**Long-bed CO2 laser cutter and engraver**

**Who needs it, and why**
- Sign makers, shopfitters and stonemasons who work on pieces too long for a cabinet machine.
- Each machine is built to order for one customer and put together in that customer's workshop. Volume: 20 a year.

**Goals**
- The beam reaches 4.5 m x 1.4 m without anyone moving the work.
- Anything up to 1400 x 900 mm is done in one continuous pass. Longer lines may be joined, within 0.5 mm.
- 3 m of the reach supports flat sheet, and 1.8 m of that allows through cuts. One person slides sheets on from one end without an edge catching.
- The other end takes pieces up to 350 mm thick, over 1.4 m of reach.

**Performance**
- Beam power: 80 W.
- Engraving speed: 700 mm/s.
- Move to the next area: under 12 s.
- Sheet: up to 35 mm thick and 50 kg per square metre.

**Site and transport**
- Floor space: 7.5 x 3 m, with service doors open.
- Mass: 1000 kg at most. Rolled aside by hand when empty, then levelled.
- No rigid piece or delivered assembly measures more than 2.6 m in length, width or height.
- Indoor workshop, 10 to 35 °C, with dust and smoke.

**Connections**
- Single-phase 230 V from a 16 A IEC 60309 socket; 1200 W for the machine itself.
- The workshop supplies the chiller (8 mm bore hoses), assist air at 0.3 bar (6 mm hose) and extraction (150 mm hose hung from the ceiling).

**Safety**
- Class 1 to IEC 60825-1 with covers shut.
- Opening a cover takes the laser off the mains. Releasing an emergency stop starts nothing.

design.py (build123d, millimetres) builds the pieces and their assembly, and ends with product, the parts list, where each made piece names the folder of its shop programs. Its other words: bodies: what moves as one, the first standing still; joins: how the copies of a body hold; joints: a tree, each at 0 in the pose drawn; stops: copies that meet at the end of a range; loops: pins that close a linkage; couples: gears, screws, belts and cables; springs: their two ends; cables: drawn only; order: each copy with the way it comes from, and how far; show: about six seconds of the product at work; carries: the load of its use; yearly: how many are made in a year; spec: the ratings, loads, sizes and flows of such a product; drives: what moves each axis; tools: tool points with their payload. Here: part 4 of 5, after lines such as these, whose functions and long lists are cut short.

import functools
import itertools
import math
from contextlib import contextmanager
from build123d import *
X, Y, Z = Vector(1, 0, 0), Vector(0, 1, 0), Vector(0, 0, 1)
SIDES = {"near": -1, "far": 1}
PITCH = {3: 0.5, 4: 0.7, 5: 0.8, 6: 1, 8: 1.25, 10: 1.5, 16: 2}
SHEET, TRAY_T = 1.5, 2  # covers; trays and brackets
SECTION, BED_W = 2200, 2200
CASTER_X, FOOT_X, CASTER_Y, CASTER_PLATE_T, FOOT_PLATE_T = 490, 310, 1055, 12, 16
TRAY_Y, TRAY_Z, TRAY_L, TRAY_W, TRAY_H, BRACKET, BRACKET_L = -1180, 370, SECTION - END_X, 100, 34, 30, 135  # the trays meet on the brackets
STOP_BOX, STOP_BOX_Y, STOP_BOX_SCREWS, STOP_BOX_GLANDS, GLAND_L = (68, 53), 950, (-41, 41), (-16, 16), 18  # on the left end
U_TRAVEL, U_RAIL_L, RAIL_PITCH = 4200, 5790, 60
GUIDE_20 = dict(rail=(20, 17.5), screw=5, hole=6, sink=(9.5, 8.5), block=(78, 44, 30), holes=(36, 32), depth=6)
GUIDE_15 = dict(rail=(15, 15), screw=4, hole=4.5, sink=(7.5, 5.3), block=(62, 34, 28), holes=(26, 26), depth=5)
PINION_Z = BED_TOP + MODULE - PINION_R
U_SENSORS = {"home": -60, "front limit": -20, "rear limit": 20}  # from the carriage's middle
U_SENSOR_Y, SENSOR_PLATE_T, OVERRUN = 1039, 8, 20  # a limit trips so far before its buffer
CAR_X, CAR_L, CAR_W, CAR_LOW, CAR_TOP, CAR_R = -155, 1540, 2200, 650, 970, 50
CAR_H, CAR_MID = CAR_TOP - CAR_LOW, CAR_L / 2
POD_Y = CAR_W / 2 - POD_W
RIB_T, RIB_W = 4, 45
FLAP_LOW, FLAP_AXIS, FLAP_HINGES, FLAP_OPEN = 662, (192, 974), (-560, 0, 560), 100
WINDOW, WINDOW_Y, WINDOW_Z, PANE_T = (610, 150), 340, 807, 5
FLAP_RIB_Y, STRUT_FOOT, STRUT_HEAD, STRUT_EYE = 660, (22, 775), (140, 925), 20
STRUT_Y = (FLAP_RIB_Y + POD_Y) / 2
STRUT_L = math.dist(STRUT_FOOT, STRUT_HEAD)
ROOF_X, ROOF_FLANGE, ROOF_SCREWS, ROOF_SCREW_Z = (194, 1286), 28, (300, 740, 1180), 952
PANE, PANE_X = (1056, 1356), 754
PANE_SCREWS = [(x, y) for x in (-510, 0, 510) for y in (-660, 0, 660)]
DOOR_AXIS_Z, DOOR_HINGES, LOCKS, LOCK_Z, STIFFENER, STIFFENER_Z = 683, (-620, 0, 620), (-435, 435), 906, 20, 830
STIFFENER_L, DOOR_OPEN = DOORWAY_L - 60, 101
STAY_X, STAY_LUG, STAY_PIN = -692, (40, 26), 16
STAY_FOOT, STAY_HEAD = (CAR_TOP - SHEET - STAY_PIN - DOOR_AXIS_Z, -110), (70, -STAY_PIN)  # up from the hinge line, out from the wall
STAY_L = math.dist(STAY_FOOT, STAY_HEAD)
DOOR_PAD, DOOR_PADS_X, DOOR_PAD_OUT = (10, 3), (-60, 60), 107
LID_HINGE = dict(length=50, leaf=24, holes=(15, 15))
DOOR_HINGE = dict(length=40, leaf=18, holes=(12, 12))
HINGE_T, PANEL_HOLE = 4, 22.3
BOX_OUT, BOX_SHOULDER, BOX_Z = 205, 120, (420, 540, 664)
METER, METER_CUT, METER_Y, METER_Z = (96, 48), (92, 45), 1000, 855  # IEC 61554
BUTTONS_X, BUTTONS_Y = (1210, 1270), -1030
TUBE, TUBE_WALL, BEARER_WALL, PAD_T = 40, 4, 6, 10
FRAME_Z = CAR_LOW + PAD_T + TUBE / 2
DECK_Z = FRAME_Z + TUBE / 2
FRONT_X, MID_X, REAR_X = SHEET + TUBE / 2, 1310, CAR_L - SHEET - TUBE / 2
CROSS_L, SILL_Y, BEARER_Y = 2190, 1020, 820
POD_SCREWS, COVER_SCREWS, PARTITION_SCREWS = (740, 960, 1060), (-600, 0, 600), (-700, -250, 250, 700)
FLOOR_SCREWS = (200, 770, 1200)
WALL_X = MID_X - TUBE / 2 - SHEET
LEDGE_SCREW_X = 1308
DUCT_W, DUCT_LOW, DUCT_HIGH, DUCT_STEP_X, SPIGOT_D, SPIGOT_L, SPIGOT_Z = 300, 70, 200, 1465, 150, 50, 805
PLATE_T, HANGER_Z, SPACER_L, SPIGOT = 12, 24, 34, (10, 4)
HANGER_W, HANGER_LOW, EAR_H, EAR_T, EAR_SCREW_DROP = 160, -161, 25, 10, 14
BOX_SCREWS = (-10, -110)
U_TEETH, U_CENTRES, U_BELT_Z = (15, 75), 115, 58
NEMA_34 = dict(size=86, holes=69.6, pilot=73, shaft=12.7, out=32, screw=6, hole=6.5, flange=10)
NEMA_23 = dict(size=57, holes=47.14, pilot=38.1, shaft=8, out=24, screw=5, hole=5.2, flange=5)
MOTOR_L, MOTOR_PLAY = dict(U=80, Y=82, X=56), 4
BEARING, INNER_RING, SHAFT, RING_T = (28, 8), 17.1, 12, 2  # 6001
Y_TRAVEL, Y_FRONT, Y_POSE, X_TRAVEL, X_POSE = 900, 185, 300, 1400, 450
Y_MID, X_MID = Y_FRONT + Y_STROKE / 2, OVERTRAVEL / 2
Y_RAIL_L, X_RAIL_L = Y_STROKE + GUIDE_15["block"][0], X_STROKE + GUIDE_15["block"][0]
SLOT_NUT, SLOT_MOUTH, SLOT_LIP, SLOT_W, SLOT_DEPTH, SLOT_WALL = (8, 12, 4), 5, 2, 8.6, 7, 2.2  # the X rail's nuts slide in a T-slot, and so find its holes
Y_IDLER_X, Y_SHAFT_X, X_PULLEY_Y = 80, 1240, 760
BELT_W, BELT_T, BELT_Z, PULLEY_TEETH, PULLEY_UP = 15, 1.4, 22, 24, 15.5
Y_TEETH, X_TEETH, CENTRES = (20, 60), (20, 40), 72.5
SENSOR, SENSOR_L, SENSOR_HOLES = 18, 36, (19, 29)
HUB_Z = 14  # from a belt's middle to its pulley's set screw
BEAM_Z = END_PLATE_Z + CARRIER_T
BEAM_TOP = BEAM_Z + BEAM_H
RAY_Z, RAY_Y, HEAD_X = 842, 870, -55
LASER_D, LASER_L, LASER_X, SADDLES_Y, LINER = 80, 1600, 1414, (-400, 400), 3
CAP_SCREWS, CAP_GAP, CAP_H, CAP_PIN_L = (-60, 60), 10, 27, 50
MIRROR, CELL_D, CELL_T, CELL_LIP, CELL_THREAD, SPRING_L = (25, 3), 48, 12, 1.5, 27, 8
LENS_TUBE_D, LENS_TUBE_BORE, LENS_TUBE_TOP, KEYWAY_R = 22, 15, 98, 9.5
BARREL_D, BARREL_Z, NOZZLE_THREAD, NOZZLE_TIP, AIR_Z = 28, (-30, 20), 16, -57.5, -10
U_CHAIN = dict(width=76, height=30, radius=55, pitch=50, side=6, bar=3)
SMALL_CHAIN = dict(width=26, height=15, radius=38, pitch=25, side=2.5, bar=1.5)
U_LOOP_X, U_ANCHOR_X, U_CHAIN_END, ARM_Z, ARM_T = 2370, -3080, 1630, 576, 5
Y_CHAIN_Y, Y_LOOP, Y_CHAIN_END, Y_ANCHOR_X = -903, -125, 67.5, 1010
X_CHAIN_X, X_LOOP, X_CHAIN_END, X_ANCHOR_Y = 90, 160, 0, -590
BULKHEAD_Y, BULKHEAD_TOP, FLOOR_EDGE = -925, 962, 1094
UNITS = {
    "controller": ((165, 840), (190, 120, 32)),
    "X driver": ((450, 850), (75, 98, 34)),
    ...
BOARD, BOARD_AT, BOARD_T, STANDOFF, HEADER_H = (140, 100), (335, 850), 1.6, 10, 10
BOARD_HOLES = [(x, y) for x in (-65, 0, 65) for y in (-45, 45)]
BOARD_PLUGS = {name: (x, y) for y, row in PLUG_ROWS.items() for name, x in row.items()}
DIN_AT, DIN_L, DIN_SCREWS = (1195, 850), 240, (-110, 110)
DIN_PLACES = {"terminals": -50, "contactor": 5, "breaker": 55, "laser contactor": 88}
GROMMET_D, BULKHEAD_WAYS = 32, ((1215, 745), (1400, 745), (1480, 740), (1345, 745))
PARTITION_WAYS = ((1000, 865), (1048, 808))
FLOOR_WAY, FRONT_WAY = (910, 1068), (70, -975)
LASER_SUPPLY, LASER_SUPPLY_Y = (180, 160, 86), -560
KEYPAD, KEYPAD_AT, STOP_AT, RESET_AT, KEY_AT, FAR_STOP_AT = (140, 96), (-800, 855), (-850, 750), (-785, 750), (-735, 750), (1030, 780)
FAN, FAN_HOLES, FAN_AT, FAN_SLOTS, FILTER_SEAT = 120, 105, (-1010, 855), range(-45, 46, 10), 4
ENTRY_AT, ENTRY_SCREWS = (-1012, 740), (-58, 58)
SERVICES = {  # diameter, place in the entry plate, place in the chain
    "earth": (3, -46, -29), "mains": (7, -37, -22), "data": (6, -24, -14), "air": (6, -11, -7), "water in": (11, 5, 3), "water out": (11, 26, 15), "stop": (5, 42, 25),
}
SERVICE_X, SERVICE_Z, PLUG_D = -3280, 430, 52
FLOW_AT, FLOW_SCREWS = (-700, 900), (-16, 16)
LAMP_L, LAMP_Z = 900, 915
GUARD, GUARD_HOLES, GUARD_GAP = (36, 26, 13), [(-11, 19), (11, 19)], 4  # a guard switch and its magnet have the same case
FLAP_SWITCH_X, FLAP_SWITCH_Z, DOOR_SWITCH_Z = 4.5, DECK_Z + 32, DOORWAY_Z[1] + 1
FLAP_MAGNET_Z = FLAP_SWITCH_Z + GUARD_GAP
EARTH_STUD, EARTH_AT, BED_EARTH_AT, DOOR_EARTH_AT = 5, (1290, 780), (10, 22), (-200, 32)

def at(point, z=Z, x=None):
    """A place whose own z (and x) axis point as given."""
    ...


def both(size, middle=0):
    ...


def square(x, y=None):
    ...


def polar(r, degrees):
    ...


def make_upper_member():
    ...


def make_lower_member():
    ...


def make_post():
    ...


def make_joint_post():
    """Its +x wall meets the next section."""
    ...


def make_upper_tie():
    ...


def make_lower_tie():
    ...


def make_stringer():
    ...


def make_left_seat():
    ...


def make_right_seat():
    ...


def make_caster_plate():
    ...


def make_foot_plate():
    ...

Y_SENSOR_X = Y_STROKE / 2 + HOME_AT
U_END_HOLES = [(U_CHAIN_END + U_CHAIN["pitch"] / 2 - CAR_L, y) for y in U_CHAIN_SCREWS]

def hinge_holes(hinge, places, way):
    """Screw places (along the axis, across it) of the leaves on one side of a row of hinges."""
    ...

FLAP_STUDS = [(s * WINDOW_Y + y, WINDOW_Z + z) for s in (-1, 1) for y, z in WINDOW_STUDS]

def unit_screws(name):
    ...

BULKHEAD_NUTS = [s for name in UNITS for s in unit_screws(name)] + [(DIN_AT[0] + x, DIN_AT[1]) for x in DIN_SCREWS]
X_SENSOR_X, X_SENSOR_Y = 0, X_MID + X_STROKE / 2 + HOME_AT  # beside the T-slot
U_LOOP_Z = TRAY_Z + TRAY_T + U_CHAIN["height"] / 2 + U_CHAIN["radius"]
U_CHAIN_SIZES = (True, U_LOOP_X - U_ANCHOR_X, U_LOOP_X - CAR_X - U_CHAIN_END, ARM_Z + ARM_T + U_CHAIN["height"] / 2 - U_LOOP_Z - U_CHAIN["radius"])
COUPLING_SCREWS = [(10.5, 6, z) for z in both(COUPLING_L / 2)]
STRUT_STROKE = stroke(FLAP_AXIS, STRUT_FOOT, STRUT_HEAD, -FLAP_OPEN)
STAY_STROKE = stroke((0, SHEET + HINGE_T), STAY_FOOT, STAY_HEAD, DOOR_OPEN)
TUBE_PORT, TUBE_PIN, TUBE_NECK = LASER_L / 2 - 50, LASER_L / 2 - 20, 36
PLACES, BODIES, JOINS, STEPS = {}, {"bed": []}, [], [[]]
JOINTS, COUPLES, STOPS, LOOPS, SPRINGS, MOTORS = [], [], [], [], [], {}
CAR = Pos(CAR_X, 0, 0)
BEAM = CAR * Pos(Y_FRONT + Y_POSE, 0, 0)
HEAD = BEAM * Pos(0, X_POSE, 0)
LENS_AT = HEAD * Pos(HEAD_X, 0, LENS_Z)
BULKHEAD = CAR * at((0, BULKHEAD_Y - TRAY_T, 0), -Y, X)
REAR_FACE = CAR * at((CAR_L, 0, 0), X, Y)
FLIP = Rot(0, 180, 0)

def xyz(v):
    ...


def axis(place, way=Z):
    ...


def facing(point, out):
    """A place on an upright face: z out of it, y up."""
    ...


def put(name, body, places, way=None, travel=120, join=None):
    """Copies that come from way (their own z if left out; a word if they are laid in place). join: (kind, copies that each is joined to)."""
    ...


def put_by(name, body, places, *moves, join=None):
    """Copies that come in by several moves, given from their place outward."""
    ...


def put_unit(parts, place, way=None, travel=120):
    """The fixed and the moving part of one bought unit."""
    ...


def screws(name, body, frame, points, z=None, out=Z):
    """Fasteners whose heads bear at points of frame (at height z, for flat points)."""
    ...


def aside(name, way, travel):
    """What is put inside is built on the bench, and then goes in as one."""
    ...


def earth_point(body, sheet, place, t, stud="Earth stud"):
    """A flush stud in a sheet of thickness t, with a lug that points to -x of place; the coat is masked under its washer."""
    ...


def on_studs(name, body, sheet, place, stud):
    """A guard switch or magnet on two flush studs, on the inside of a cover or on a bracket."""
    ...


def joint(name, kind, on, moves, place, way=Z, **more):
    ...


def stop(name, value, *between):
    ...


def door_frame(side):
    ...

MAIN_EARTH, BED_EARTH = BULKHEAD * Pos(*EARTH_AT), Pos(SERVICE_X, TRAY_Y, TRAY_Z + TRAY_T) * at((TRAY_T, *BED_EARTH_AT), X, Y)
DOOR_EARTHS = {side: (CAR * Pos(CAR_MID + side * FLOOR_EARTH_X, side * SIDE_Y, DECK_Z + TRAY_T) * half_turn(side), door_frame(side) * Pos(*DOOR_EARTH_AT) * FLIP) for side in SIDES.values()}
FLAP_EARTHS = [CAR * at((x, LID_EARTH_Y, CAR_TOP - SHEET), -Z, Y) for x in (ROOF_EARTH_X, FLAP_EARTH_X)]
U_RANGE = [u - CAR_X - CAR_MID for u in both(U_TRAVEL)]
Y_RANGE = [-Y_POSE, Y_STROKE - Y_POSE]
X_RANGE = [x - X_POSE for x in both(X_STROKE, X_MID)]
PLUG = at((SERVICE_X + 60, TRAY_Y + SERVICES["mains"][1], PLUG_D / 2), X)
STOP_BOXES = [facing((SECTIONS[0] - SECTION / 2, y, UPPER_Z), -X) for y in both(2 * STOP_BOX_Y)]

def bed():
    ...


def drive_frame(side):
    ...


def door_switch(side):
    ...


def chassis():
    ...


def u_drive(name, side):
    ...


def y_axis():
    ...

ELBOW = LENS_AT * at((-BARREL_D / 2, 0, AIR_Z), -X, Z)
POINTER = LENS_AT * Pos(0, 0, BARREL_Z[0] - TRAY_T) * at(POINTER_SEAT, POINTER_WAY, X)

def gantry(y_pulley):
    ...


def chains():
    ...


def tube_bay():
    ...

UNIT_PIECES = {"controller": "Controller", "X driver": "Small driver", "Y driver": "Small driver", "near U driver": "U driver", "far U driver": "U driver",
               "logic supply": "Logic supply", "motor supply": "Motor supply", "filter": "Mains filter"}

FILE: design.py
def electrics():
    c, board, din = "carriage", BULKHEAD * Pos(*BOARD_AT, STANDOFF - TRAY_T), BULKHEAD * Pos(*DIN_AT)
    with aside("electrics", Z, 350):
        plate = put("Bulkhead", c, CAR * Pos(0, BULKHEAD_Y, DECK_Z))
        put("Clinch nut M4", c, [BULKHEAD * at((*s, -TRAY_T), -Z) for s in BULKHEAD_NUTS], join=("press", plate))
        put("Standoff", c, [board * Pos(*h, -STANDOFF) for h in BOARD_HOLES], Y, join=("press", plate))
        put("Grommet", c, [BULKHEAD * Pos(*w, -TRAY_T) for w in BULKHEAD_WAYS] + [CAR * Pos(*w, DECK_Z) for w in ((FLOOR_WAY[0], -FLOOR_WAY[1]), FRONT_WAY)], travel=20, join=("snap", plate))
        for name, piece in UNIT_PIECES.items():
            put(piece, c, BULKHEAD * Pos(*UNITS[name][0]))
            screws("Button screw M4x8", c, BULKHEAD, unit_screws(name), 2)
        put("Interlock board", c, board)
        screws("Button screw M3x6", c, board, BOARD_HOLES, BOARD_T)
        rail = put("DIN rail", c, din)
        screws("Button screw M4x6", c, din, [(x, 0) for x in DIN_SCREWS], 1)
        for name, x in DIN_PLACES.items():
            put(name.capitalize(), c, din * Pos(x, 0), join=("snap", rail))
        for place in (MAIN_EARTH, DOOR_EARTHS[-1][0]):
            earth_point(c, plate, place, TRAY_T)
    with aside("pod floor", Y, 300):
        floor = put("Pod floor", c, CAR * Pos(0, SILL_Y, DECK_Z))
        put("Grommet", c, CAR * Pos(*FLOOR_WAY, DECK_Z), travel=20, join=("snap", floor))
        earth_point(c, floor, DOOR_EARTHS[1][0], TRAY_T)
    screws("Button screw M4x8", c, CAR, [(x, side * SILL_Y) for side in SIDES.values() for x in FLOOR_SCREWS], DECK_Z + TRAY_T)


def hinges(name, sizes, moving, line, places):
    for x in places:
        put_unit({f"{name} hinge base": "carriage", f"{name} hinge leaf": moving}, line * Pos(x, 0), travel=30)
    for body, way in (("carriage", -1), (moving, 1)):
        screws("Tapping screw 3.5x9.5", body, line, hinge_holes(sizes, places, way), 0)


def panel_nut(body, place):
    put("Panel nut", body, place * Pos(0, 0, -SHEET) * FLIP, travel=50)


def stay_pin(side, spot, way):
    """A lug's face beside the stay, with z along the pin."""
    return door_frame(side) * at((STAY_X - way * (POD_Y - STRUT_Y), *spot), way * X, Z if way > 0 else Y)


def stay(name, side):
    """A friction stay holds the door at any angle: 150 N on an arm of 69, against 8.3 N m when level."""
    body, tube, rod = f"{name} door", f"{name} stay", f"{name} stay rod"
    along = (Vector(0, *STAY_HEAD) - Vector(0, *STAY_FOOT)).normalized()
    place = door_frame(side) * at((STAY_X, *STAY_FOOT), along, along.cross(X))
    pair = put_unit({"Stay tube": tube, "Stay rod": rod}, place, -side * Y)
    for owner, pin in (("carriage", stay_pin(side, STAY_FOOT, 1)), (body, stay_pin(side, STAY_HEAD, -1))):
        put("Shoulder screw 8x20", owner, pin, travel=35)
        put("Nut M6", owner, pin * Pos(0, 0, -RIB_T) * FLIP, travel=12)
    joint(tube, "hinge", "carriage", tube, place, Y)
    joint(rod, "slide", tube, rod, place, range=[0, round(STAY_STROKE + 0.05, 1)], holds_by=pair)
    LOOPS.append({"between": [rod, body], "at": xyz((place * Pos(0, 0, STAY_L)).position), "axis": xyz(X)})
    return pair


def door(name, side, wall):
    body, frame = f"{name} door", door_frame(side)
    with aside(body, side * Y, 60):
        leaf = put("Door", body, frame)
        behind = frame * Pos(0, STIFFENER_Z - DOOR_AXIS_Z, -STIFFENER / 2) * FLIP
        stiffener = put("Door stiffener", body, behind, join=("weld", leaf))
        put("Door lug", body, stay_pin(side, STAY_HEAD, -1), -side * Y, join=("weld", leaf))
        put("Stiffener plug", body, [behind * at(way * STIFFENER_L / 2, way, Y) for way in (-X, X)], travel=30, join=("press", stiffener))
        earth_point(body, leaf, DOOR_EARTHS[side][1], SHEET, "Painted earth stud")
        on_studs("Guard magnet", body, leaf, door_switch(side) * Pos(0, -GUARD_GAP, -SHEET) * Rot(0, 0, 180), "Magnet stud")
    line, locks = frame * Pos(0, 0, SHEET + HINGE_T), {}
    hinges("Door", DOOR_HINGE, body, line, DOOR_HINGES)
    joint(body, "hinge", "carriage", body, line, X, range=[0, DOOR_OPEN], after=locks, holds_by=stay(name, side))
    for k, x in enumerate(LOCKS):
        key, place = f"{name} lock {k + 1}", frame * Pos(x, LOCK_Z - DOOR_AXIS_Z, SHEET)
        pair = put_unit({"Lock body": body, "Lock barrel": key}, place, travel=40)
        panel_nut(body, place)
        put("Lock tongue", key, place, -side * Y, 40)
        screws("Washer M4", key, place, [(0, 0)], -17.5, -Z)
        screws("Button screw M4x8", key, place, [(0, 0)], -18.3, -Z)
        joint(key, "hinge", body, key, place, holds_by=pair)
        locks[key] = 180
    stop(body, 0, leaf, wall)
    return leaf


METER_PLACE = CAR * facing((0, METER_Y, METER_Z), -X)
SWITCHES = {
    "Stop button": [REAR_FACE * Pos(*spot) for spot in (STOP_AT, FAR_STOP_AT)],
    "Reset button": [REAR_FACE * Pos(*RESET_AT)],
    "Key switch": [REAR_FACE * Pos(*KEY_AT)],
    "Push button": [CAR * Pos(x, BUTTONS_Y, CAR_TOP) for x in BUTTONS_X],
}


def switches(side):
    for name, places in SWITCHES.items():
        for place in places:
            if place.position.Y * side > 0:
                put(name, "carriage", place)
                panel_nut("carriage", place)


def controls():
    c = "carriage"
    put("Keypad", c, REAR_FACE * Pos(*KEYPAD_AT))
    screws("Tapping screw 3.5x9.5", c, REAR_FACE * Pos(*KEYPAD_AT), [(x, 0) for x in both(KEYPAD[0] - 9)], 4)
    put("Entry plate", c, REAR_FACE * Pos(*ENTRY_AT))
    screws("Tapping screw 3.5x13", c, REAR_FACE * Pos(*ENTRY_AT), [(x, 0) for x in ENTRY_SCREWS], 8)
    put("Fan", c, REAR_FACE * Pos(*FAN_AT, -SHEET) * FLIP)
    put("Fan filter", c, REAR_FACE * Pos(*FAN_AT))
    screws("Button screw M4x40", c, REAR_FACE * Pos(*FAN_AT), square(FAN_HOLES), FILTER_SEAT)
    screws("Lock nut M4", c, REAR_FACE * Pos(*FAN_AT), square(FAN_HOLES), -SHEET - 25, -Z)


def pod(name, side):
    c = "carriage"
    with aside(f"{name} pod", Z, 400):
        skin = put(f"{name.title()} pod", c, CAR * Pos(0, side * POD_Y, CAR_LOW))
        wall = put("Pod wall", c, CAR * facing((CAR_MID, side * CAR_W / 2, CAR_LOW), side * Y), join=("weld", skin))
        put("Pod rib", c, CAR * facing((0, side * (POD_Y + RIB_T / 2), CAR_LOW), -Y), -side * Y, join=("weld", skin))
        put("Stay lug", c, stay_pin(side, STAY_FOOT, 1), -Z, join=("weld", skin))
        on_studs("Guard switch", c, wall, door_switch(side), "Switch stud")
        leaf = door(name, side, wall)
        switches(side)
        if side < 0:
            controls()
        else:
            put("Meter", c, METER_PLACE, join=("snap", skin))
    screws("Button screw M4x8", c, CAR, [(0, side * y, FRAME_Z) for y in POD_SCREWS], out=-X)
    screws("Button screw M4x8", c, REAR_FACE, [(side * y, FRAME_Z) for y in (POD_SCREWS[:1] if side < 0 else POD_SCREWS)], 0)
    if side < 0:
        arm = CAR * Pos(CAR_L, TRAY_Y, ARM_Z)
        put("Chain arm", c, arm, -Y, 300)
        screws("Cap screw M4x12", c, REAR_FACE, [(-y, FRAME_Z) for y in POD_SCREWS[1:]], ARM_T)
        screws("Button screw M4x8", c, arm, U_END_HOLES, ARM_T + U_CHAIN["bar"])
    d = drive_frame(side)
    with aside(f"{name} side box", side * Y, 250):
        wrap = put("Box wrap", c, d)
        for way in (-1, 1):
            put("Box cheek", c, d * Pos(way * (HANGER_W + SHEET) / 2, 0), axis(d, way * X), join=("weld", wrap))
        pads = put("Door pad", c, [d * at((x, BOX_Z[2] - PINION_Z, DOOR_PAD_OUT), -Y) for x in DOOR_PADS_X], Z, join=("glue", wrap))
    stop(f"{name} door", DOOR_OPEN, leaf, pads[0])
    for way in (-1, 1):
        screws("Button screw M4x8", c, d, [(way * (HANGER_W / 2 + SHEET), y, HANGER_Z + PLATE_T / 2) for y in BOX_SCREWS], out=way * X)


def lids():
    c, f = "carriage", "flap"
    with aside("rear cover", X, 300):
        cover = put("Rear cover", c, CAR * Pos(CAR_L, 0, CAR_LOW))
        put("Spigot", c, REAR_FACE * Pos(0, SPIGOT_Z), join=("weld", cover))
    screws("Button screw M4x8", c, REAR_FACE, [(y, FRAME_Z) for y in COVER_SCREWS], 0)
    screws("Tapping screw 3.5x9.5", c, CAR, [(LEDGE_SCREW_X, y) for y in COVER_SCREWS], CAR_TOP)
    line = CAR * at((FLAP_AXIS[0], 0, FLAP_AXIS[1]), Z, Y)
    joint(f, "hinge", c, f, line, X, range=[0, FLAP_OPEN], holds_by=["Strut cylinder-1", "Strut rod-1"])
    spot = lambda p, y: Vector(p[0], y, p[1])
    with aside(f, Z - X, 300):
        flap = put("Flap", f, CAR * Pos(0, 0, CAR_LOW))
        put("Flap rib", f, [CAR * facing((0, side * (FLAP_RIB_Y - RIB_T / 2), CAR_LOW), -Y) for side in SIDES.values()], X - Z, join=("weld", flap))
        put("Stud", f, [CAR * at((0, y, z), X) for y, z in FLAP_STUDS], -X, join=("press", flap))
        earth_point(f, flap, FLAP_EARTHS[1], SHEET, "Painted earth stud")
        on_studs("Guard magnet", f, flap, CAR * facing((SHEET, 0, FLAP_MAGNET_Z), X), "Magnet stud")
        put("Window", f, [CAR * facing((SHEET, side * WINDOW_Y, WINDOW_Z), X) for side in SIDES.values()])
        screws("Nut M4", f, CAR, [(SHEET + PANE_T, y, z) for y, z in FLAP_STUDS], out=X)
        for name, side in SIDES.items():
            along = (spot(STRUT_FOOT, 0) - spot(STRUT_HEAD, 0)).normalized()  # rod down, so that the oil wets the seal and damps the end of the stroke
            place, cylinder, rod = CAR * at(spot(STRUT_HEAD, side * STRUT_Y), along, along.cross(side * Y)), f"{name} strut", f"{name} strut rod"
            pair = put_unit({"Strut cylinder": cylinder, "Strut rod": rod}, place, side * Y)
            put("Shoulder screw 8x20", f, CAR * at(spot(STRUT_HEAD, side * FLAP_RIB_Y), side * Y))
            put("Nut M6", f, CAR * at(spot(STRUT_HEAD, side * (FLAP_RIB_Y - RIB_T)), -side * Y))
            joint(cylinder, "hinge", f, cylinder, place, Y)
            joint(rod, "slide", cylinder, rod, place, range=[0, round(STRUT_STROKE + 0.05, 1)], holds_by=pair)
            LOOPS.append({"between": [rod, c], "at": xyz((place * Pos(0, 0, STRUT_L)).position), "axis": xyz(Y)})
    put("Shoulder screw 8x20", c, [CAR * at(spot(STRUT_FOOT, side * POD_Y), -side * Y) for side in SIDES.values()], travel=40)
    for side in SIDES.values():
        put_by("Nut M6", c, [CAR * at(spot(STRUT_FOOT, side * (POD_Y + RIB_T)), side * Y)], side * Y * 15, X * 260, -side * Y * 100, Z * 300)
    stop(f, 0, flap, "Front tube-1")
    stop(f, FLAP_OPEN, *pair)
    with aside("roof", Z, 120):
        earth_point(c, put("Roof", c, CAR * Pos(sum(ROOF_X) / 2, 0, CAR_TOP)), FLAP_EARTHS[0], SHEET)
    for side in SIDES.values():
        screws("Button screw M4x6", c, CAR, [(x, side * (POD_Y - SHEET), ROOF_SCREW_Z) for x in ROOF_SCREWS], out=-side * Y)
    hinges("Lid", LID_HINGE, f, line, FLAP_HINGES)
    put("Roof pane", c, CAR * Pos(PANE_X, 0, CAR_TOP))
    screws("Washer M4", c, CAR * Pos(PANE_X, 0, CAR_TOP), PANE_SCREWS, PANE_T)
    screws("Tapping screw 3.5x13", c, CAR * Pos(PANE_X, 0, CAR_TOP), PANE_SCREWS, PANE_T + 0.8)


bed()
chassis()
for item in SIDES.items():
    u_drive(*item)
tube_bay()
gantry(y_axis())
chains()
electrics()
for item in SIDES.items():
    pod(*item)
lids()

# ---------------------------------------------------------------- cables and hoses

CABLES = []
BLACK_LEAD, GREY_LEAD, RED_LEAD, EARTH_LEAD, AIR_HOSE, WATER_HOSE = "black rubber", "grey plastic", "red plastic", "#9ab82a plastic", "#2a6fd0 plastic", "#dcdcd2 plastic"
LANES = itertools.cycle(range(-1020, -1054, -3))
TRUNKS = itertools.cycle(range(714, 735, 5))


def leg(body, frame, *corners):
    return body, [(frame * Pos(c)).position for c in corners]


def cable(d, finish, *legs):
    """Each leg is a row of corners on one body, rounded to 3.2 diameters, or a ready list of points."""
    through = []
    for part in legs:
        if isinstance(part, list):
            through += part
            continue
        body, points = part
        ways = [(b - a).normalized() for a, b in zip(points, points[1:])]
        through.append([body, xyz(points[0]), xyz(ways[0])])
        for p, before, after in zip(points[1:], ways, ways[1:]):
            back = 3.2 * d * math.tan(math.radians(before.get_angle(after)) / 2)
            if back > 0.05:
                through += [[body, xyz(p - before * back), xyz(before)], [body, xyz(p + after * back), xyz(after)]]
        through.append([body, xyz(points[-1]), xyz(ways[-1])])
    CABLES.append({"d": d, "finish": finish, "through": through})


def aboard(*corners):
    return leg("carriage", CAR, *corners)


def in_chain(name, fixed, moving, r, back, across):
    """Round a chain's loop, from a point back along its lower run."""
    loop = PLACES[f"{name} chain loop"][0]
    return [[body, xyz((loop * Pos(x, across, z)).position), axis(loop, way)] for body, x, z, way in ((fixed, -back, -r, X), (moving, 0, -r, X), (moving, r, 0, Z), (moving, 0, r, -X))]


def terminal(name, u=0, upper=False):
    """A screw terminal or plug on the bulkhead's units, u from the middle."""
    if name in UNITS:
        (x, z), (_, h, d) = UNITS[name]
        return x + u, BULKHEAD_Y - TRAY_T - d - 8, z - h / 2 + 8
    if name in DIN_PLACES:
        return DIN_AT[0] + DIN_PLACES[name] + u, BULKHEAD_Y - TRAY_T - 45, DIN_AT[1] + (19 if name == "terminals" else 30) * (1 if upper else -1)
    return BOARD_AT[0] + BOARD_PLUGS[name][0] + 2 + u, BULKHEAD_Y - STANDOFF - BOARD_T - HEADER_H, BOARD_AT[1] + BOARD_PLUGS[name][1]


def tail(end, y, z):
    """From a terminal out to a lane, and up or down to the loom."""
    return [end, (end[0], y, end[2]), (end[0], y, z)][:2 + (z != end[2])]


def wire(d, finish, a, b, z=None):
    y, z = next(LANES), z or next(TRUNKS)
    cable(d, finish, aboard(*tail(a, y, z), *tail(b, y, z)[::-1]))


def inboard(end, way, u, v, y_in):
    """From a terminal through one of the bulkhead's grommets."""
    x, y, z = BULKHEAD_WAYS[way][0] + u, next(LANES), BULKHEAD_WAYS[way][1] + v
    return [*tail(end, y, z), (x, y, z), (x, y_in, z)]


def onward(corners, *moves):
    """Adds corners, each given by the coordinates that change."""
    for move in moves:
        corners = [*corners, tuple(move.get(k, v) for k, v in zip("xyz", corners[-1]))]
    return corners


def lug(place, out=14, off=3):
    return (place * Pos(-out, 0, off)).position


def service(name):
    """From the bed's inlet through the U chain; gives its legs, and the corners on to just outside the entry plate."""
    _, u, across = SERVICES[name]
    y, r = TRAY_Y + across, U_CHAIN["radius"]
    low, high, loop = U_LOOP_Z - r, ARM_Z + ARM_T + U_CHAIN["height"] / 2, U_LOOP_X - CAR_X
    start = [(SERVICE_X - 8, TRAY_Y + u, SERVICE_Z), (SERVICE_X + 40, TRAY_Y + u, SERVICE_Z)] if name != "earth" else onward([tuple(lug(BED_EARTH))], dict(y=y))
    inlet = leg("bed", Location(), *start, (U_ANCHOR_X - 50, y, low), (U_ANCHOR_X + 20, y, low))
    climb = [(loop - 20, y, U_LOOP_Z + r), (loop - U_CHAIN["pitch"], y, U_LOOP_Z + r), (U_CHAIN_END + 2 * U_CHAIN["pitch"], y, high), (U_CHAIN_END - 38, y, high),
             (CAR_L + 45, y, high + 80), (CAR_L + 45, ENTRY_AT[0] + u, ENTRY_AT[1])]
    return (inlet, in_chain("U", "bed", "carriage", r, 50 - U_RANGE[0], across)), climb


Y_RUN_Z, X_RUN_Z, SMALL_R = DECK_Z + TRAY_T + SMALL_CHAIN["height"] / 2, BEAM_Z + SMALL_CHAIN["height"] / 2, SMALL_CHAIN["radius"]


def to_beam(corners):
    """From just inside the first grommet through the Y chain; gives the legs, and the first corner on the beam."""
    y = corners[-1][1]
    first = aboard(*onward(corners, dict(x=Y_ANCHOR_X + 150, z=Y_RUN_Z), dict(x=Y_ANCHOR_X + 10)))
    return (first, in_chain("Y", "carriage", "beam", SMALL_R, Y_RANGE[1] + 20, Y_CHAIN_Y - y)), [(Y_CHAIN_END, y, Y_RUN_Z + 2 * SMALL_R)]


def to_head(d, finish, corners, x, y, *last):
    legs, start = to_beam(corners)
    along = leg("beam", BEAM, *onward(start, dict(x=x), dict(y=-BEARER_Y), dict(y=-X_PULLEY_Y + 20, z=X_RUN_Z), dict(y=X_ANCHOR_Y - 10)))
    top = leg("head", HEAD, *onward([(x, X_CHAIN_END, X_RUN_Z + 2 * SMALL_R)], dict(y=y), dict(z=RAY_Z + 36), dict(x=HEAD_X - 10), dict(x=HEAD_X - 30, z=RAY_Z), dict(z=BEAM_TOP + 20)))
    return d, finish, *legs, along, in_chain("X", "beam", "head", SMALL_R, 20 - X_RANGE[0], X_CHAIN_X - x), top, *last


def slack(x, y):
    """A bow beside the lens tube, for its travel."""
    return [["lens", xyz((LENS_AT * Pos(x, y, 55)).position), xyz(-Z)]]


def socket(name, k=0, out=0):
    """A motor's socket, in the carriage's coordinates."""
    size = (NEMA_34 if name == "U" else NEMA_23)["size"]
    return tuple((CAR.inverse() * PLACES[f"{name} motor"][k] * Pos(size / 2 + 6 + out, 0, 10 - MOTOR_L[name])).position)


def into_side_box(side):
    x, z, end = CAR_MID + HANGER_W / 2 - 7, CAR_LOW - 6, socket("U", side > 0)
    return [(FLOOR_WAY[0], side * FLOOR_WAY[1], z + 20), (x, side * FLOOR_WAY[1], z), (x, side * (BED_W / 2 + 105), z), (x, *end[1:]), end]


def power_wiring():
    t, supply_face = terminal, LASER_SUPPLY_Y - LASER_SUPPLY[1] / 2
    legs, climb = service("mains")
    cord = leg("bed", Location(), *onward([tuple(PLUG.position)], dict(x=SERVICE_X - 60), dict(z=SERVICE_Z), dict(x=SERVICE_X - 14)))
    cable(7, BLACK_LEAD, cord, *legs, aboard(*climb, *tail(t("terminals", -8), *climb[-1][1:])[::-1]))
    wire(5, BLACK_LEAD, t("filter", 12), t("terminals"), 770)
    wire(5, BLACK_LEAD, t("filter", -12), t("breaker"), 785)
    wire(5, BLACK_LEAD, t("breaker", 0, True), t("terminals", -8, True), 925)
    wire(5, BLACK_LEAD, t("terminals", 8, True), t("contactor", 0, True), 915)
    wire(5, BLACK_LEAD, t("terminals", -15), t("logic supply", 30), 752)
    cable(3, EARTH_LEAD, aboard(*onward(tail(t("terminals", 15), BULKHEAD_Y - 65, EARTH_AT[1]), dict(y=BULKHEAD_Y - TRAY_T - 3), dict(x=EARTH_AT[0] - 14))))
    low = t("motor supply")[2]
    wire(5, BLACK_LEAD, t("contactor", -12), t("motor supply", 40), low)
    for k, driver in enumerate(("X driver", "Y driver", "near U driver", "far U driver")):
        wire(5, RED_LEAD, t("motor supply", 12 * k - 45), t(driver, 10), low)
        wire(3, GREY_LEAD, t("controller", 60 - 8 * k), t(driver, -22))
    wire(4, RED_LEAD, t("logic"), t("controller", 72), 755)
    wire(4, RED_LEAD, t("logic supply", -32), t("supply"))
    wire(3, GREY_LEAD, t("enable"), t("controller", 84), 765)
    wire(3, RED_LEAD, t("coil"), t("contactor", 16))
    wire(3, RED_LEAD, t("laser coil"), t("laser contactor", 0, True), 905)
    wire(5, BLACK_LEAD, t("contactor", 2), t("laser contactor", -4), 765)
    cable(6, BLACK_LEAD, aboard(*onward(inboard(t("laser contactor", 4), 1, 7, -4, -760), dict(x=LASER_X + 60, y=-700), dict(y=supply_face))))
    cable(4, GREY_LEAD, aboard(*onward(inboard(t("controller", 26), 1, 0, -9, -740), dict(x=LASER_X + 30, y=-700), dict(y=supply_face))))
    cable(3, GREY_LEAD, aboard(*onward(inboard(t("protect"), 3, 6, -6, -740), dict(x=LASER_X + 10, y=-690), dict(y=supply_face))))
    pin = RAY_Z + 26
    cable(5, RED_LEAD, aboard(*onward([(LASER_X - 54, supply_face, DECK_Z + 70)], dict(y=-TUBE_PIN), dict(z=pin + 32), dict(x=LASER_X), dict(z=pin))))
    y, z = PARTITION_WAYS[0]
    cable(3, BLACK_LEAD, aboard(*onward([(LASER_X, TUBE_PIN, pin)], dict(z=pin + 30), dict(y=y + 7), dict(x=MID_X + 20, z=z), dict(x=200), dict(x=100, z=METER_Z), dict(x=30))))
    cable(3, BLACK_LEAD, aboard(*onward([(30, y - 7, METER_Z)], dict(x=100), dict(x=200, z=z), dict(x=MID_X + 12), dict(z=RAY_Z - 30), dict(y=SADDLES_Y[0] - 45), dict(x=LASER_X, z=DECK_Z + 60), dict(y=supply_face + LASER_SUPPLY[1]))))


def earth_wiring():
    """The bed and each hinged cover has its own lead; the fixed covers are bonded by their screws, on masked pads."""
    legs, climb = service("earth")
    cable(3, EARTH_LEAD, *legs, aboard(*climb, *tail(terminal("terminals", 8), *climb[-1][1:])[::-1]))
    for name, side in SIDES.items():
        floor, leaf = DOOR_EARTHS[side]
        bow = [["carriage", xyz(lug(floor, 60, 36) + side * Y * 16), axis(floor, -X)]]
        cable(3, EARTH_LEAD, ("carriage", [lug(floor), lug(floor, 22)]), bow, (f"{name} door", [lug(leaf, 22), lug(leaf)]))
    roof, flap = FLAP_EARTHS
    cable(3, EARTH_LEAD, ("carriage", [lug(roof), lug(roof, 70), lug(roof, 70, 42), lug(roof, 70, 42) - X * 85]), ("flap", [lug(flap, 30), lug(flap)]))


def motor_wiring():
    t, over = terminal, RAY_Z - 38
    cable(7, BLACK_LEAD, aboard(*onward(tail(t("near U driver", 32), -FLOOR_WAY[1], DECK_Z + 42), dict(x=FLOOR_WAY[0])), *into_side_box(-1)))
    cable(7, BLACK_LEAD, aboard(*onward(inboard(t("far U driver", 32), 1, -7, -4, -895), dict(x=MID_X - 4, z=over), dict(y=PARTITION_WAYS[1][0]), dict(x=WALL_X - 40), dict(x=FLOOR_WAY[0], y=FLOOR_WAY[1])), *into_side_box(1)))
    cable(6, BLACK_LEAD, aboard(*onward(inboard(t("Y driver", 24), 0, -7, 6, Y_CHAIN_Y), dict(z=socket("Y", 0, 25)[2])), socket("Y", 0, 25), socket("Y")))
    legs, start = to_beam(inboard(t("X driver", 24), 0, -1, -8, Y_CHAIN_Y + 0.5))
    on_beam = lambda p: Vector(p) - X * (Y_FRONT + Y_POSE)
    cable(6, BLACK_LEAD, *legs, leg("beam", BEAM, *onward(start, dict(x=X_CHAIN_X), dict(z=socket("X", 0, 25)[2])), on_beam(socket("X", 0, 25)), on_beam(socket("X"))))


def sensor_wiring():
    t, (way_y, way_z) = terminal, PARTITION_WAYS[1]

    def under_floor(side, name, hole):
        """From a place in the floor's grommet, over the rail and round to a U sensor's inner end."""
        x, back = CAR_MID + U_SENSORS[name], U_SENSOR_Y - SENSOR_L
        lane = back - 22 + U_SENSORS[name] / 10
        return onward([(*hole, CAR_LOW + 4)], dict(y=side * lane), dict(x=CAR_MID + 60, z=CAR_LOW - SENSOR_PLATE_T - SENSOR / 2), dict(x=x), dict(y=side * back))

    for k, name in enumerate(U_SENSORS):
        x, y = tuple(Vector(FLOOR_WAY[0], -FLOOR_WAY[1]) + Vector(polar(9, 30 + 60 * k)))[:2]
        cable(3, GREY_LEAD, aboard(*onward(tail(t("controller", -80 + 6 * k), next(LANES), DECK_Z + 16 + 4 * k), dict(x=x - 60), dict(x=x, y=y)), *under_floor(-1, name, (x, y))))
    x, y = FLOOR_WAY[0], FLOOR_WAY[1] - 9
    cable(3, GREY_LEAD, aboard(*onward(inboard(t("controller", -62), 1, -8, 5, -905), dict(x=MID_X + 2, z=way_z + 4), dict(y=way_y - 7), dict(x=WALL_X - 40), dict(x=x, y=y)), *under_floor(1, "home", (x, y))))
    cable(3, GREY_LEAD, aboard(*onward(inboard(t("controller", -56), 0, 1, 1, -905), dict(x=Y_SHAFT_X - 40, y=-885), dict(y=-BEARER_Y), dict(z=DECK_Z + SENSOR / 2), dict(x=Y_MID + Y_SENSOR_X + SENSOR_L))))
    legs, start = to_beam(inboard(t("controller", -48), 0, -7, -5, Y_CHAIN_Y - 4.5))
    cable(3, GREY_LEAD, *legs, leg("beam", BEAM, *onward(start, dict(x=X_CHAIN_X - 10), dict(y=-BEARER_Y - 40), dict(x=X_CHAIN_X - 24, y=-X_PULLEY_Y - 40, z=BEAM_Z + 2), dict(y=BEARER_Y - 5), dict(z=BEAM_TOP + SENSOR / 2),
                                                         dict(x=X_SENSOR_X), dict(y=X_SENSOR_Y + SENSOR_L))))
    cable(3, GREY_LEAD, aboard(*onward(inboard(t("flow"), 1, -2, 9, -912), dict(x=MID_X - 5, z=FLOW_AT[1] + 36), dict(y=FLOW_AT[0] - 10), dict(z=FLOW_AT[1] + 13))))


def guard_wiring():
    t, (way_y, way_z) = terminal, PARTITION_WAYS[1]
    half, middle, lee = GUARD[0] / 2, GUARD[1] / 2, FRONT_X + TUBE / 2 + 3
    # The flap's lead lies in the lee of the front tube, above its underside, and steps over the Y bearer
    cable(4, GREY_LEAD, aboard(*onward(tail(t("flap"), FRONT_WAY[1], DECK_Z + 25), dict(x=FRONT_WAY[0]), dict(z=FRAME_Z), dict(x=lee, y=BULKHEAD_Y), dict(y=-BEARER_Y - 60), dict(y=-BEARER_Y - 35, z=DECK_Z + 4),
                                       dict(y=-BEARER_Y + 35), dict(y=-BEARER_Y + 60, z=FRAME_Z), dict(y=-120), dict(y=-90, z=FLAP_SWITCH_Z - middle), dict(x=FLAP_SWITCH_X + GUARD[2] / 2, y=-32), dict(y=-half))))
    y, z = CAR_W / 2 - SHEET - GUARD[2] / 2, DOOR_SWITCH_Z + middle
    cable(4, GREY_LEAD, aboard(*onward(tail(t("near door"), next(LANES), z), dict(x=CAR_MID - 150), dict(x=CAR_MID - 60, y=-y), dict(x=CAR_MID - half))))
    cable(4, GREY_LEAD, aboard(*onward(inboard(t("far door"), 3, -6, 4, -872), dict(x=MID_X - 6, z=way_z + 7), dict(y=way_y + 4), dict(x=WALL_X - 40), dict(x=CAR_MID + 150, z=z), dict(x=CAR_MID + 60, y=y), dict(x=CAR_MID + half))))


def stop_wiring():
    t, back = terminal, CAR_L - 40
    cable(4, RED_LEAD, aboard(*onward(inboard(t("stop"), 1, 0, 0, STOP_AT[0]), dict(x=back - 50, z=STOP_AT[1]), dict(x=back))))
    cable(3, RED_LEAD, aboard(*onward([(back, STOP_AT[0] + 5, STOP_AT[1] + 5)], dict(x=back - 12), dict(y=KEY_AT[0]), dict(x=back))))
    cable(3, RED_LEAD, aboard(*onward(inboard(t("reset"), 3, 7, 5, RESET_AT[0]), dict(x=back))))
    cable(4, RED_LEAD, aboard(*onward(inboard(t("far stop"), 3, -4, -5, -862), dict(x=MID_X - 12, z=RAY_Z - 46), dict(y=RAY_Y + 90), dict(x=back - 40, y=FAR_STOP_AT[0], z=FAR_STOP_AT[1]), dict(x=back))))
    legs, climb = service("stop")
    gland = lambda box, k: tuple((STOP_BOXES[box] * Pos(STOP_BOX_GLANDS[k], -STOP_BOX[0] / 2 - GLAND_L, STOP_BOX[1] / 2)).position)
    feed = leg("bed", Location(), *onward([gland(0, 1)], dict(z=SERVICE_Z), dict(y=TRAY_Y + SERVICES["stop"][1]), dict(x=SERVICE_X - 14)))
    y, z = next(LANES), ENTRY_AT[1] + 36
    cable(5, RED_LEAD, feed, *legs, aboard(*onward(climb, dict(x=CAR_L - 30), dict(z=z), dict(y=y)), *tail(t("bed stop"), y, z)[::-1]))
    cable(5, RED_LEAD, leg("bed", Location(), *onward([gland(0, 0)], dict(z=SERVICE_Z + 50), dict(y=gland(1, 1)[1])), gland(1, 1)))


def control_wiring():
    t, back = terminal, CAR_L - 40
    cable(4, GREY_LEAD, aboard(*onward(inboard(t("controller", 16), 1, 6, 5, -908), dict(z=KEYPAD_AT[1]), dict(x=back - 10), dict(y=KEYPAD_AT[0]), dict(x=CAR_L - 24))))
    for finish, u in ((RED_LEAD, -2), (BLACK_LEAD, 2)):
        cable(2, finish, aboard(*onward(tail(t("fan", u), FAN_AT[0] + u, BULKHEAD_TOP - 12), dict(x=CAR_L - 60), dict(x=CAR_L - 15, z=FAN_AT[1] + FAN / 2 + 20), dict(z=FAN_AT[1] + FAN / 2))))
    below = lambda x, v=0: [(x, BUTTONS_Y + v, CAR_TOP - 70), (x, BUTTONS_Y + v, CAR_TOP - 40)]
    cable(3, GREY_LEAD, aboard(*tail(t("controller", 6), BUTTONS_Y, CAR_TOP - 70), *below(BUTTONS_X[0])))
    cable(2, RED_LEAD, aboard(*tail(t("lamp", -2), BUTTONS_Y - 5, CAR_TOP - 70), *below(BUTTONS_X[1], -5)))
    x, z = BULKHEAD_WAYS[0]
    for finish, start, u in ((RED_LEAD, below(BUTTONS_X[1], 5)[1:], 0), (BLACK_LEAD, tail(t("lamp", 2), BUTTONS_Y + 18, z)[:2], 2)):
        cable(2, finish, aboard(*onward(start, dict(z=z + 7 + u), dict(x=x + 6 - u), dict(y=-908), dict(x=WALL_X - 9 - u), dict(z=LAMP_Z + u), dict(y=-LAMP_L / 2))))
    legs, climb = service("data")
    cable(6, GREY_LEAD, *legs, aboard(*climb, *tail(t("controller", -20), *climb[-1][1:])[::-1]))
    rear = lambda z: (POINTER * Pos(0, 0, TRAY_T + z)).position
    cable(*to_head(2.5, RED_LEAD, inboard(t("pointer"), 0, -10, 0, Y_CHAIN_Y - 8), X_CHAIN_X + 5, -24, slack(-30, 30), leg("lens", Location(), rear(30) + Vector(-14, 4, 22), rear(30), rear(16))))

def hoses():
    legs, climb = service("air")
    x, z = BULKHEAD_WAYS[0]
    d, finish, *rest = to_head(6, AIR_HOSE, onward(climb, dict(x=x + 7), dict(y=Y_CHAIN_Y + 7)), X_CHAIN_X - 3, -19.5, slack(-30, 22), leg("lens", ELBOW, (20, 0, 11), (10, 0, 11)))
    cable(d, finish, *legs, *rest)
    x, nipple, barb = BULKHEAD_WAYS[2][0], RAY_Z + TUBE_NECK / 2 + 1, WALL_X + SHEET + 18
    legs, climb = service("water in")
    cable(11, WATER_HOSE, *legs, aboard(*onward(climb, dict(x=x - 6), dict(y=-875), dict(z=nipple + 64), dict(x=LASER_X, y=-TUBE_PORT), dict(z=nipple))))
    cable(11, WATER_HOSE, aboard(*onward([(LASER_X, TUBE_PORT, nipple)], dict(z=nipple + 51), dict(x=barb, y=TUBE_PORT - 200, z=FLOW_AT[1]), dict(y=FLOW_AT[0] + 24))))
    legs, climb = service("water out")
    cable(11, WATER_HOSE, *legs, aboard(*onward(climb, dict(x=x + 6), dict(y=-820), dict(x=barb, z=FLOW_AT[1]), dict(y=FLOW_AT[0] - 24))))


power_wiring()
earth_wiring()
motor_wiring()
sensor_wiring()
guard_wiring()
stop_wiring()
control_wiring()
hoses()

# ---------------------------------------------------------------- the product

S235, DC01, DX51D, AL, AL_SHEET, AL_PROFILE = "mild steel S235", "steel DC01", "galvanised steel DX51D", "aluminium 6061-T6", "aluminium 5052-H32", "aluminium 6063-T6"
GREY, WHITE, RED, DARK, GOLD = "#5d6e79 paint", "#ecedef paint", "#bd1c1a paint", "#26282b paint", "#d6a02a anodised aluminium"


def made(material, finish, *names):
    return {name: {"folder": name.lower().replace(" ", "_"), "material": material, "finish": finish} for name in names}


def bought(name, material, finish, grams, *threads):
    return {"bought": name, "material": material, "finish": finish, "grams": grams, **({"threads": list(threads)} if threads else {})}


def thread(male, d, start, end, pitch=None):
    start, end = ((0, 0, p) if isinstance(p, (int, float)) else p for p in (start, end))
    return {"male": male, "d": d, "pitch": pitch or PITCH[d], "from": xyz(start), "to": xyz(end)}


def motor_pieces(name, text, grams):
    return {f"{name} motor": bought(text, "steel", "black paint", 0.75 * grams), f"{name} rotor": bought(text, "steel", "steel", 0.25 * grams)}


def guide_pieces(name, text, size, rail_grams, block_grams):
    threads = [thread(False, size["screw"], (*s, size["block"][2]), (*s, size["block"][2] - size["depth"] - 1.5)) for s in square(*size["holes"])]
    return {f"{name} rail": bought(text, "hardened steel", "steel", rail_grams), f"{name} block": bought(text, "hardened steel", "steel", block_grams, *threads)}


def pulley_piece(teeth, pitch, bore, grams):
    hub = bore / 2 + (9 if teeth == U_TEETH[1] else 5)
    return {f"Pulley {teeth}T": bought(f"timing pulley HTD {pitch}M, {teeth} teeth, 15 mm belt, bore {bore}", "aluminium", "aluminium", grams, *[thread(False, 4, way * hub + Z * HUB_Z, way * bore / 2 + Z * HUB_Z) for way in (Y, -X)])}


def switch_piece(text, finish, grams):
    return bought(text, "PA6", finish, grams, thread(True, 22, 0, -14, 1))


STANDARDS = {"Cap screw": "ISO4762", "Button screw": "ISO7380", "Hex bolt": "ISO4017", "Set screw": "ISO4026", "Tapping screw": "TAPPING", "Nut": "ISO4032", "Lock nut": "ISO10511", "Clinch nut": "CLINCH", "Washer": "ISO7089", "Dowel": "ISO2338"}
CASTER, LOCK, STRUT = "heavy-duty swivel caster 75 x 36, cast nylon, 500 kg", "cam lock M22 with key", "gas spring 6/15, stroke 110, 290 between eyes, 150 N"
STAY = f"telescopic friction stay 6/15, {STAY_L:.0f} to {STAY_L + STAY_STROKE:.0f} between eyes, set to 150 N"
U_LINKS = math.ceil((U_CHAIN_SIZES[1] + math.hypot(*U_CHAIN_SIZES[2:]) + math.pi * U_CHAIN["radius"]) / U_CHAIN["pitch"])
U_CHAIN_NAME = f"cable chain 24 x 64 R55, {U_LINKS} links, {U_LINKS * U_CHAIN['pitch'] / 1000} m"
Y_CHAIN_NAME, X_CHAIN_NAME = "cable chain 12 x 21 R38, 1 m", "cable chain 12 x 21 R38, 1.5 m"

PIECES = {
    **made(S235, GREY, "Upper member", "Lower member", "Post", "Joint post", "Crush sleeve", "Upper tie", "Lower tie", "Stringer", "Deck ledge", "Cross bar", "Caster plate", "Foot plate", "Tray bracket"),
    **made(S235, "steel", "Left seat", "Middle seat", "Right seat"),
    **made(DC01, GREY, "Chain tray", "Short chain tray", "Service plate", "Sheet ramp"),
    **made(DC01, WHITE, "Side panel", "Deck sheet", "Step plate", "Near pod", "Far pod", "Pod wall", "Pod rib", "Roof", "Rear cover", "Spigot", "Partition", "Duct pan", "Duct lid", "Box wrap", "Box cheek", "Stay lug"),
    "Door lug": {"folder": "stay_lug", "material": DC01, "finish": RED},
    "End panel": {"folder": "cross_panel", "material": DC01, "finish": WHITE},
    "Well panel": {"folder": "cross_panel", "material": DC01, "finish": "#8a8d8e paint"},
    **made(DC01, RED, "Door", "Flap", "Flap rib"),
    **made(S235, RED, "Door stiffener"),
    **made(S235, DARK, "Front tube", "Rear tube", "Middle tube", "Sill", "Near bearer", "Far bearer", "Short bearer", "Mirror bearer", "Block pad", "Drive pad", "Drive ear", "Sensor plate", "Striker", "Chain arm"),
    **made(DC01, DARK, "Bay floor"),
    **made(S235, "zinc steel", "Stop block", "Jack block", "Tube foot"),
    **made(DX51D, "zinc steel", "Bulkhead", "Pod floor", "Y chain tray", "Y chain bracket", "Home flag", "U flag", "Switch bracket"),
    **made("acrylic", "#8f7c58 plastic", "Window"),
    **made("acrylic", "#dccfb0 plastic", "Roof pane"),
    **made(AL, "aluminium", "Hanger", "U motor plate", "Spacer", "Distance ring", "Bearing plate", "Motor plate", "Idler plate", "Belt clamp", "End plate", "Tube saddle", "Tube cap"),
    **made(AL, GOLD, "Head plate", "Mirror housing", "Focus sleeve", "Lens tube", "Lens barrel", "Lens ring", "Nozzle", "Mirror cell", "Head cell", "Mirror ring", "First post", "Second post"),
    **made(AL_PROFILE, GOLD, "Mirror stand"),
    **made(AL_PROFILE, "black anodised aluminium", "Beam"),
    **made(AL_SHEET, "aluminium", "X chain tray", "Pointer bracket"),
    **made("steel C45", "blackened steel", "Pinion shaft"),
    **made("hardened shaft steel", "steel", "Y stub shaft", "Y cross shaft", "X shaft"),
    **made("stainless steel 304", "stainless steel", "Mirror spring", "Cap spring"),
    **made("FR4", "green", "Interlock board"),
    **{name: {"bought": f"{STANDARDS[kind]} {size}"} for name in PLACES for kind, _, size in [name.rpartition(" ")] if kind in STANDARDS},
    **{f"Thumb screw M{d}x{length}": bought(f"knurled thumb screw DIN 653 M{d}x{length}", "brass", "brass", d + 1, thread(True, d, 0, -length)) for d, length in ((3, 20), (3, 25), (4, 10))},
    **{f"Shoulder screw 8x{length}": bought(f"shoulder screw ISO 7379 8x{length}, M6", "steel", "blackened steel", 16, thread(True, 6, 0, -9.5)) for length in (20, 25, CAP_PIN_L)},
    "Pointer nut": {"bought": "ISO4035 M8x0.75"},
    "Stud": {"bought": "STUD M4x12", "finish": RED},
    "Magnet stud": {"bought": "STUD M4x20", "finish": RED},
    "Switch stud": {"bought": "STUD M4x20", "finish": WHITE},
    "Bracket stud": {"bought": "STUD M4x20"},
    "Door pad": {"bought": "FOOT 10x3", "finish": "white rubber"},
    "Earth stud": {"bought": "STUD M5x12"},
    "Painted earth stud": {"bought": "STUD M5x12", "finish": RED},
    "Cord grip": bought("cord grip block for seven cables and hoses", "PA6", "black plastic", 35),
    "Hose clip": bought("nylon ratchet hose clip for 11 mm hose", "PA6", "black plastic", 0.5),  # no metal beside the tube's high-voltage terminal
    "Terminal boot": bought("silicone boot for a 6 mm high-voltage terminal", "silicone", "white plastic", 5),
    "Earth lug": bought("crimp ring lug M5 for 2.5 mm2", "copper", "zinc steel", 1.5),
    "Lock washer": bought("serrated lock washer DIN 6798 A 5.3", "steel", "zinc steel", 0.3),
    "Mains plug": bought("mains plug IEC 60309, 230 V 16 A, 2 poles and earth", "PA6", "#2a6fd0 plastic", 120),
    "Standoff": {"bought": f"STANDOFF M3x{STANDOFF}"},
    "Bearing outer ring": {"bought": "BEARING 6001"},
    "Bearing inner ring": {"bought": "BEARING 6001"},
    "Key": bought("parallel key DIN 6885 A 4x4x20", "steel", "steel", 2.4),
    "Slot nut": bought("sliding T-slot nut M4 for a 5 mm slot, 12 x 8 x 4", "steel", "zinc steel", 2.6, thread(False, 4, SLOT_NUT[2], 0)),
    "Panel nut": bought("panel nut M22x1", "brass", "nickel", 8, thread(False, 22, 0, 4, 1)),
    "Caster fork": bought(CASTER, "steel", "zinc steel", 650),
    "Caster wheel": bought(CASTER, "PA6", "#5a4a3c plastic", 250),
    "Levelling foot": bought("levelling foot M16, pad 80, 1000 kg", "steel", "zinc steel", 620, thread(True, 16, 28, 140)),
    "Upper plug": bought("ribbed tube plug 60 x 80", "LDPE", "#5d6e79 plastic", 22),
    "Lower plug": bought("ribbed tube plug 60 x 60", "LDPE", "#5d6e79 plastic", 18),
    "Bracket plug": bought("ribbed tube plug 30 x 30", "LDPE", "black plastic", 5),
    "Stiffener plug": bought("ribbed tube plug 20 x 20", "LDPE", "black plastic", 2.5),
    **guide_pieces("U", f"linear guide HGR20 x {U_RAIL_L}, butt-jointed from 1905, 1980 and 1905, with HGH20CA blocks", GUIDE_20, 12800, 300),
    **guide_pieces("Y", f"linear guide HGR15 x {Y_RAIL_L} with HGH15CA block", GUIDE_15, 1405, 180),
    **guide_pieces("X", f"linear guide HGR15 x {X_RAIL_L} with HGH15CA block", GUIDE_15, 2135, 180),
    "Rack": bought("gear rack module 1.5, 20 x 20, four lengths of 1202", "steel C45", "steel", 13500),
    "Buffer": bought("rubber buffer 20 x 30 with M6 stud", "rubber", "black rubber", 18, thread(True, 6, 0, -15)),
    "Bumper": bought("rubber bumper 14 x 15 on a steel sleeve", "rubber", "black rubber", 4),
    "U chain run": bought(U_CHAIN_NAME, "PA6", "black plastic", 3900),
    "U chain loop": bought(U_CHAIN_NAME, "PA6", "black plastic", 700),
    "Y chain run": bought(Y_CHAIN_NAME, "PA6", "black plastic", 100),
    "Y chain loop": bought(Y_CHAIN_NAME, "PA6", "black plastic", 45),
    "X chain run": bought(X_CHAIN_NAME, "PA6", "black plastic", 180),
    "X chain loop": bought(X_CHAIN_NAME, "PA6", "black plastic", 40),
    **motor_pieces("U", "stepper motor NEMA 34, 86 x 80, 4.5 N m, 48 V 4.2 A", 2300),
    **motor_pieces("Y", "stepper motor NEMA 23, 57 x 82, 2.2 N m, 48 V 3 A", 1150),
    **motor_pieces("X", "stepper motor NEMA 23, 57 x 56, 1.2 N m, 48 V 2.8 A", 700),
    **pulley_piece(U_TEETH[0], 5, NEMA_34["shaft"], 22),
    **pulley_piece(U_TEETH[1], 5, SHAFT, 420),
    **pulley_piece(Y_TEETH[0], 3, NEMA_23["shaft"], 16),
    **pulley_piece(Y_TEETH[1], 3, SHAFT, 135),
    **pulley_piece(X_TEETH[1], 3, SHAFT, 58),
    **pulley_piece(PULLEY_TEETH, 3, SHAFT, 20),
    "Idler": bought("flanged idler pulley 22 x 17 with sealed ball bearings, bore 8", "aluminium", "aluminium", 28),
    "U belt": bought("timing belt HTD 475-5M-15", "rubber", "black rubber", 28),
    "Y motor belt": bought("timing belt HTD 270-3M-15", "rubber", "black rubber", 10),
    "X motor belt": bought("timing belt HTD 237-3M-15", "rubber", "black rubber", 9),
    "Y belt": bought("timing belt HTD 3M-15, open length 2400", "rubber", "black rubber", 85),
    "X belt": bought("timing belt HTD 3M-15, open length 3120", "rubber", "black rubber", 110),
    "Coupling": bought("rigid clamp coupling 12 x 12", "aluminium", "aluminium", 60, *[thread(False, 4, (x, -0.75, z), (x, -9, z)) for x, _, z in COUPLING_SCREWS]),
    "Lid hinge base": bought("butt hinge 50 x 48", "zinc", "black paint", 35),
    "Lid hinge leaf": bought("butt hinge 50 x 48", "zinc", "black paint", 30),
    "Door hinge base": bought("offset butt hinge 40 x 36", "zinc", "black paint", 25),
    "Door hinge leaf": bought("offset butt hinge 40 x 36", "zinc", "black paint", 18),
    "Lock body": bought(LOCK, "zinc", "chrome", 36, thread(True, 22, 0, -14, 1)),
    "Lock barrel": bought(LOCK, "zinc", "chrome", 26, thread(False, 4, -17.3, -7.3)),
    "Lock tongue": bought("cranked tongue for cam lock", "steel", "zinc steel", 15),
    "Strut cylinder": bought(STRUT, "steel", "black paint", 110),
    "Strut rod": bought(STRUT, "steel", "chrome", 60),
    "Stay tube": bought(STAY, "steel", "black paint", 110),
    "Stay rod": bought(STAY, "steel", "chrome", 60),
    "Laser tube": bought("sealed CO2 laser tube, 80 W beam, 80 x 1600, water-cooled", "glass", "clear", 3600),
    "Tube liner": bought("rubber clamp liner 80 x 3 x 20", "rubber", "black rubber", 18),
    "Mirror": bought("coated silicon mirror 25 x 3", "glass", "gold", 3.4),
    "Lens": bought("zinc selenide lens 20, focal length 63.5", "glass", "#e08a1e plastic", 3.3),
    "Air elbow": bought("push-in elbow M5 for 6 mm hose", "brass", "black plastic", 8, thread(True, 5, 0, -4)),
    "Pointer": bought("red pointer module M8, 5 V 5 mW", "brass", "black paint", 9, thread(True, 8, 0, -8, 0.75)),
    "Sensor": bought("inductive proximity sensor 18 x 18, top-sensing 5 mm, NPN, 24 V", "ABS", "#e8541e plastic", 25),
    "Guard switch": bought("coded magnetic safety switch 36 x 26, two contacts, 24 V 0.4 A", "PBT-GF30", "red plastic", 30),
    "Guard magnet": bought("coded magnet 36 x 26 for a guard", "PBT-GF30", "red plastic", 25),
    "Controller": bought("DSP laser controller, 4 axes, 24 V 10 W", "steel", "#30343a paint", 650),
    "Small driver": bought("stepper driver DM542, 48 V 4.2 A", "aluminium", "black paint", 260),
    "U driver": bought("stepper driver DM860, 48 V 7.2 A", "aluminium", "black paint", 560),
    "Logic supply": bought("switching power supply 230 V to 24 V 3.2 A", "aluminium", "aluminium", 320),
    "Motor supply": bought("switching power supply 230 V to 48 V 5 A, with fan", "aluminium", "aluminium", 1000),
    "Mains filter": bought("mains filter 250 V 10 A", "steel", "zinc steel", 180),
    "Laser supply": bought("CO2 laser power supply 230 V to 22 kV 28 mA, with fan", "aluminium", "#2b4f94 paint", 2200),
    "DIN rail": bought("DIN rail 35 x 7.5 x 240", "steel", "zinc steel", 84),
    "Terminals": bought("DIN rail terminal block, 8 ways, 250 V 20 A", "PA6", "grey plastic", 80),
    "Contactor": bought("contactor 2 poles 230 V 16 A, coil 24 V, DIN rail clip", "PA6", "white plastic", 260),
    "Laser contactor": bought("modular contactor 2 poles 230 V 20 A, coil 24 V 2 W, DIN rail clip", "PA6", "white plastic", 130),
    "Breaker": bought("circuit breaker and main switch 2 poles 230 V C10, DIN rail clip", "PA6", "white plastic", 210),
    "Keypad": bought("LCD keypad for the DSP controller, 5 V", "ABS", "#30343a plastic", 220),
    "Meter": bought("panel milliammeter 96 x 48, snap-in, 50 mA", "ABS", "#3c3c42 plastic", 70),
    "Stop button": switch_piece("emergency stop button 22 mm, latching, 24 V 3 A", "red plastic", 50),
    "Reset button": switch_piece("push button switch 22 mm, blue, 24 V 3 A", "#2a6fd0 plastic", 30),
    "Stop box": bought("emergency stop button in a 68 mm case, latching, 24 V 3 A", "PC", "#e6b800 plastic", 190, thread(False, 16, *[(STOP_BOX[0] / 2 - v, 0, STOP_BOX[1] / 2) for v in (0, 12)], 1.5)),
    "Gate socket": bought("M12 socket with link plug, M16x1.5 body", "brass", "nickel", 30, thread(True, 16, 0, -8, 1.5)),
    "Key switch": switch_piece("key switch 22 mm, 24 V 3 A", "chrome", 55),
    "Push button": switch_piece("push button switch 22 mm, 24 V 3 A", "chrome", 30),
    "Fan": bought("fan 120 x 25, 24 V 4 W", "PBT-GF30", "black plastic", 160),
    "Fan filter": bought("air filter grille 120 with G4 mat", "ABS", "black plastic", 50),
    "Entry plate": bought("cable entry plate with seven strain-relief grommets", "PA6", "black plastic", 35),
    "Grommet": bought("rubber grommet 32", "rubber", "black rubber", 2),
    "Flow switch": bought("water flow switch, 8 mm barbs, 24 V 0.5 A", "PA6", "black plastic", 60),
    "Lamp": bought("LED work light bar 900, 24 V 9 W", "aluminium", "white plastic", 280),
}
PLANNED_THREADS = {
    "Mirror cell": [thread(False, CELL_THREAD, CELL_T, 6, 1)],
    "Head cell": [thread(False, CELL_THREAD, CELL_T, 6, 1)],
    "Mirror ring": [thread(True, CELL_THREAD, CELL_T, 7, 1)],
    "Lens barrel": [thread(False, LENS_TUBE_D, BARREL_Z[1], 3.5, 1), thread(False, NOZZLE_THREAD, BARREL_Z[0], BARREL_Z[0] + 10, 1)],
    "Lens ring": [thread(True, LENS_TUBE_D, 9, 4.5, 1)],
    "Lens tube": [thread(True, LENS_TUBE_D, BARREL_Z[1] - 2, 11, 1)],
    "Nozzle": [thread(True, NOZZLE_THREAD, BARREL_Z[0], BARREL_Z[0] + 7, 1)],
    "Foot plate": [thread(False, 16, 0, FOOT_PLATE_T)],
}
PIECES["Button screw M4x8"]["finish"] = "zinc steel"
for piece, threads in PLANNED_THREADS.items():
    PIECES[piece]["threads"] = threads


def copies(name, piece):
    return [place * piece for place in PLACES[name]]


if __name__ == "__main__":
    assembly = Compound(children=[
        *copies("Lower member", make_lower_member()),  # Lower member
        *copies("Lower tie", make_lower_tie()),  # Lower tie
        *copies("Post", make_post()),  # Post
        *copies("Joint post", make_joint_post()),  # Joint post
        *copies("Upper member", make_upper_member()),  # Upper member
        *copies("Upper tie", make_upper_tie()),  # Upper tie
        *copies("Stringer", make_stringer()),  # Stringer
        *copies("Left seat", make_left_seat()),  # Left seat
        *copies("Right seat", make_right_seat()),  # Right seat
        *copies("Caster plate", make_caster_plate()),  # Caster plate
        *copies("Foot plate", make_foot_plate()),  # Foot plate
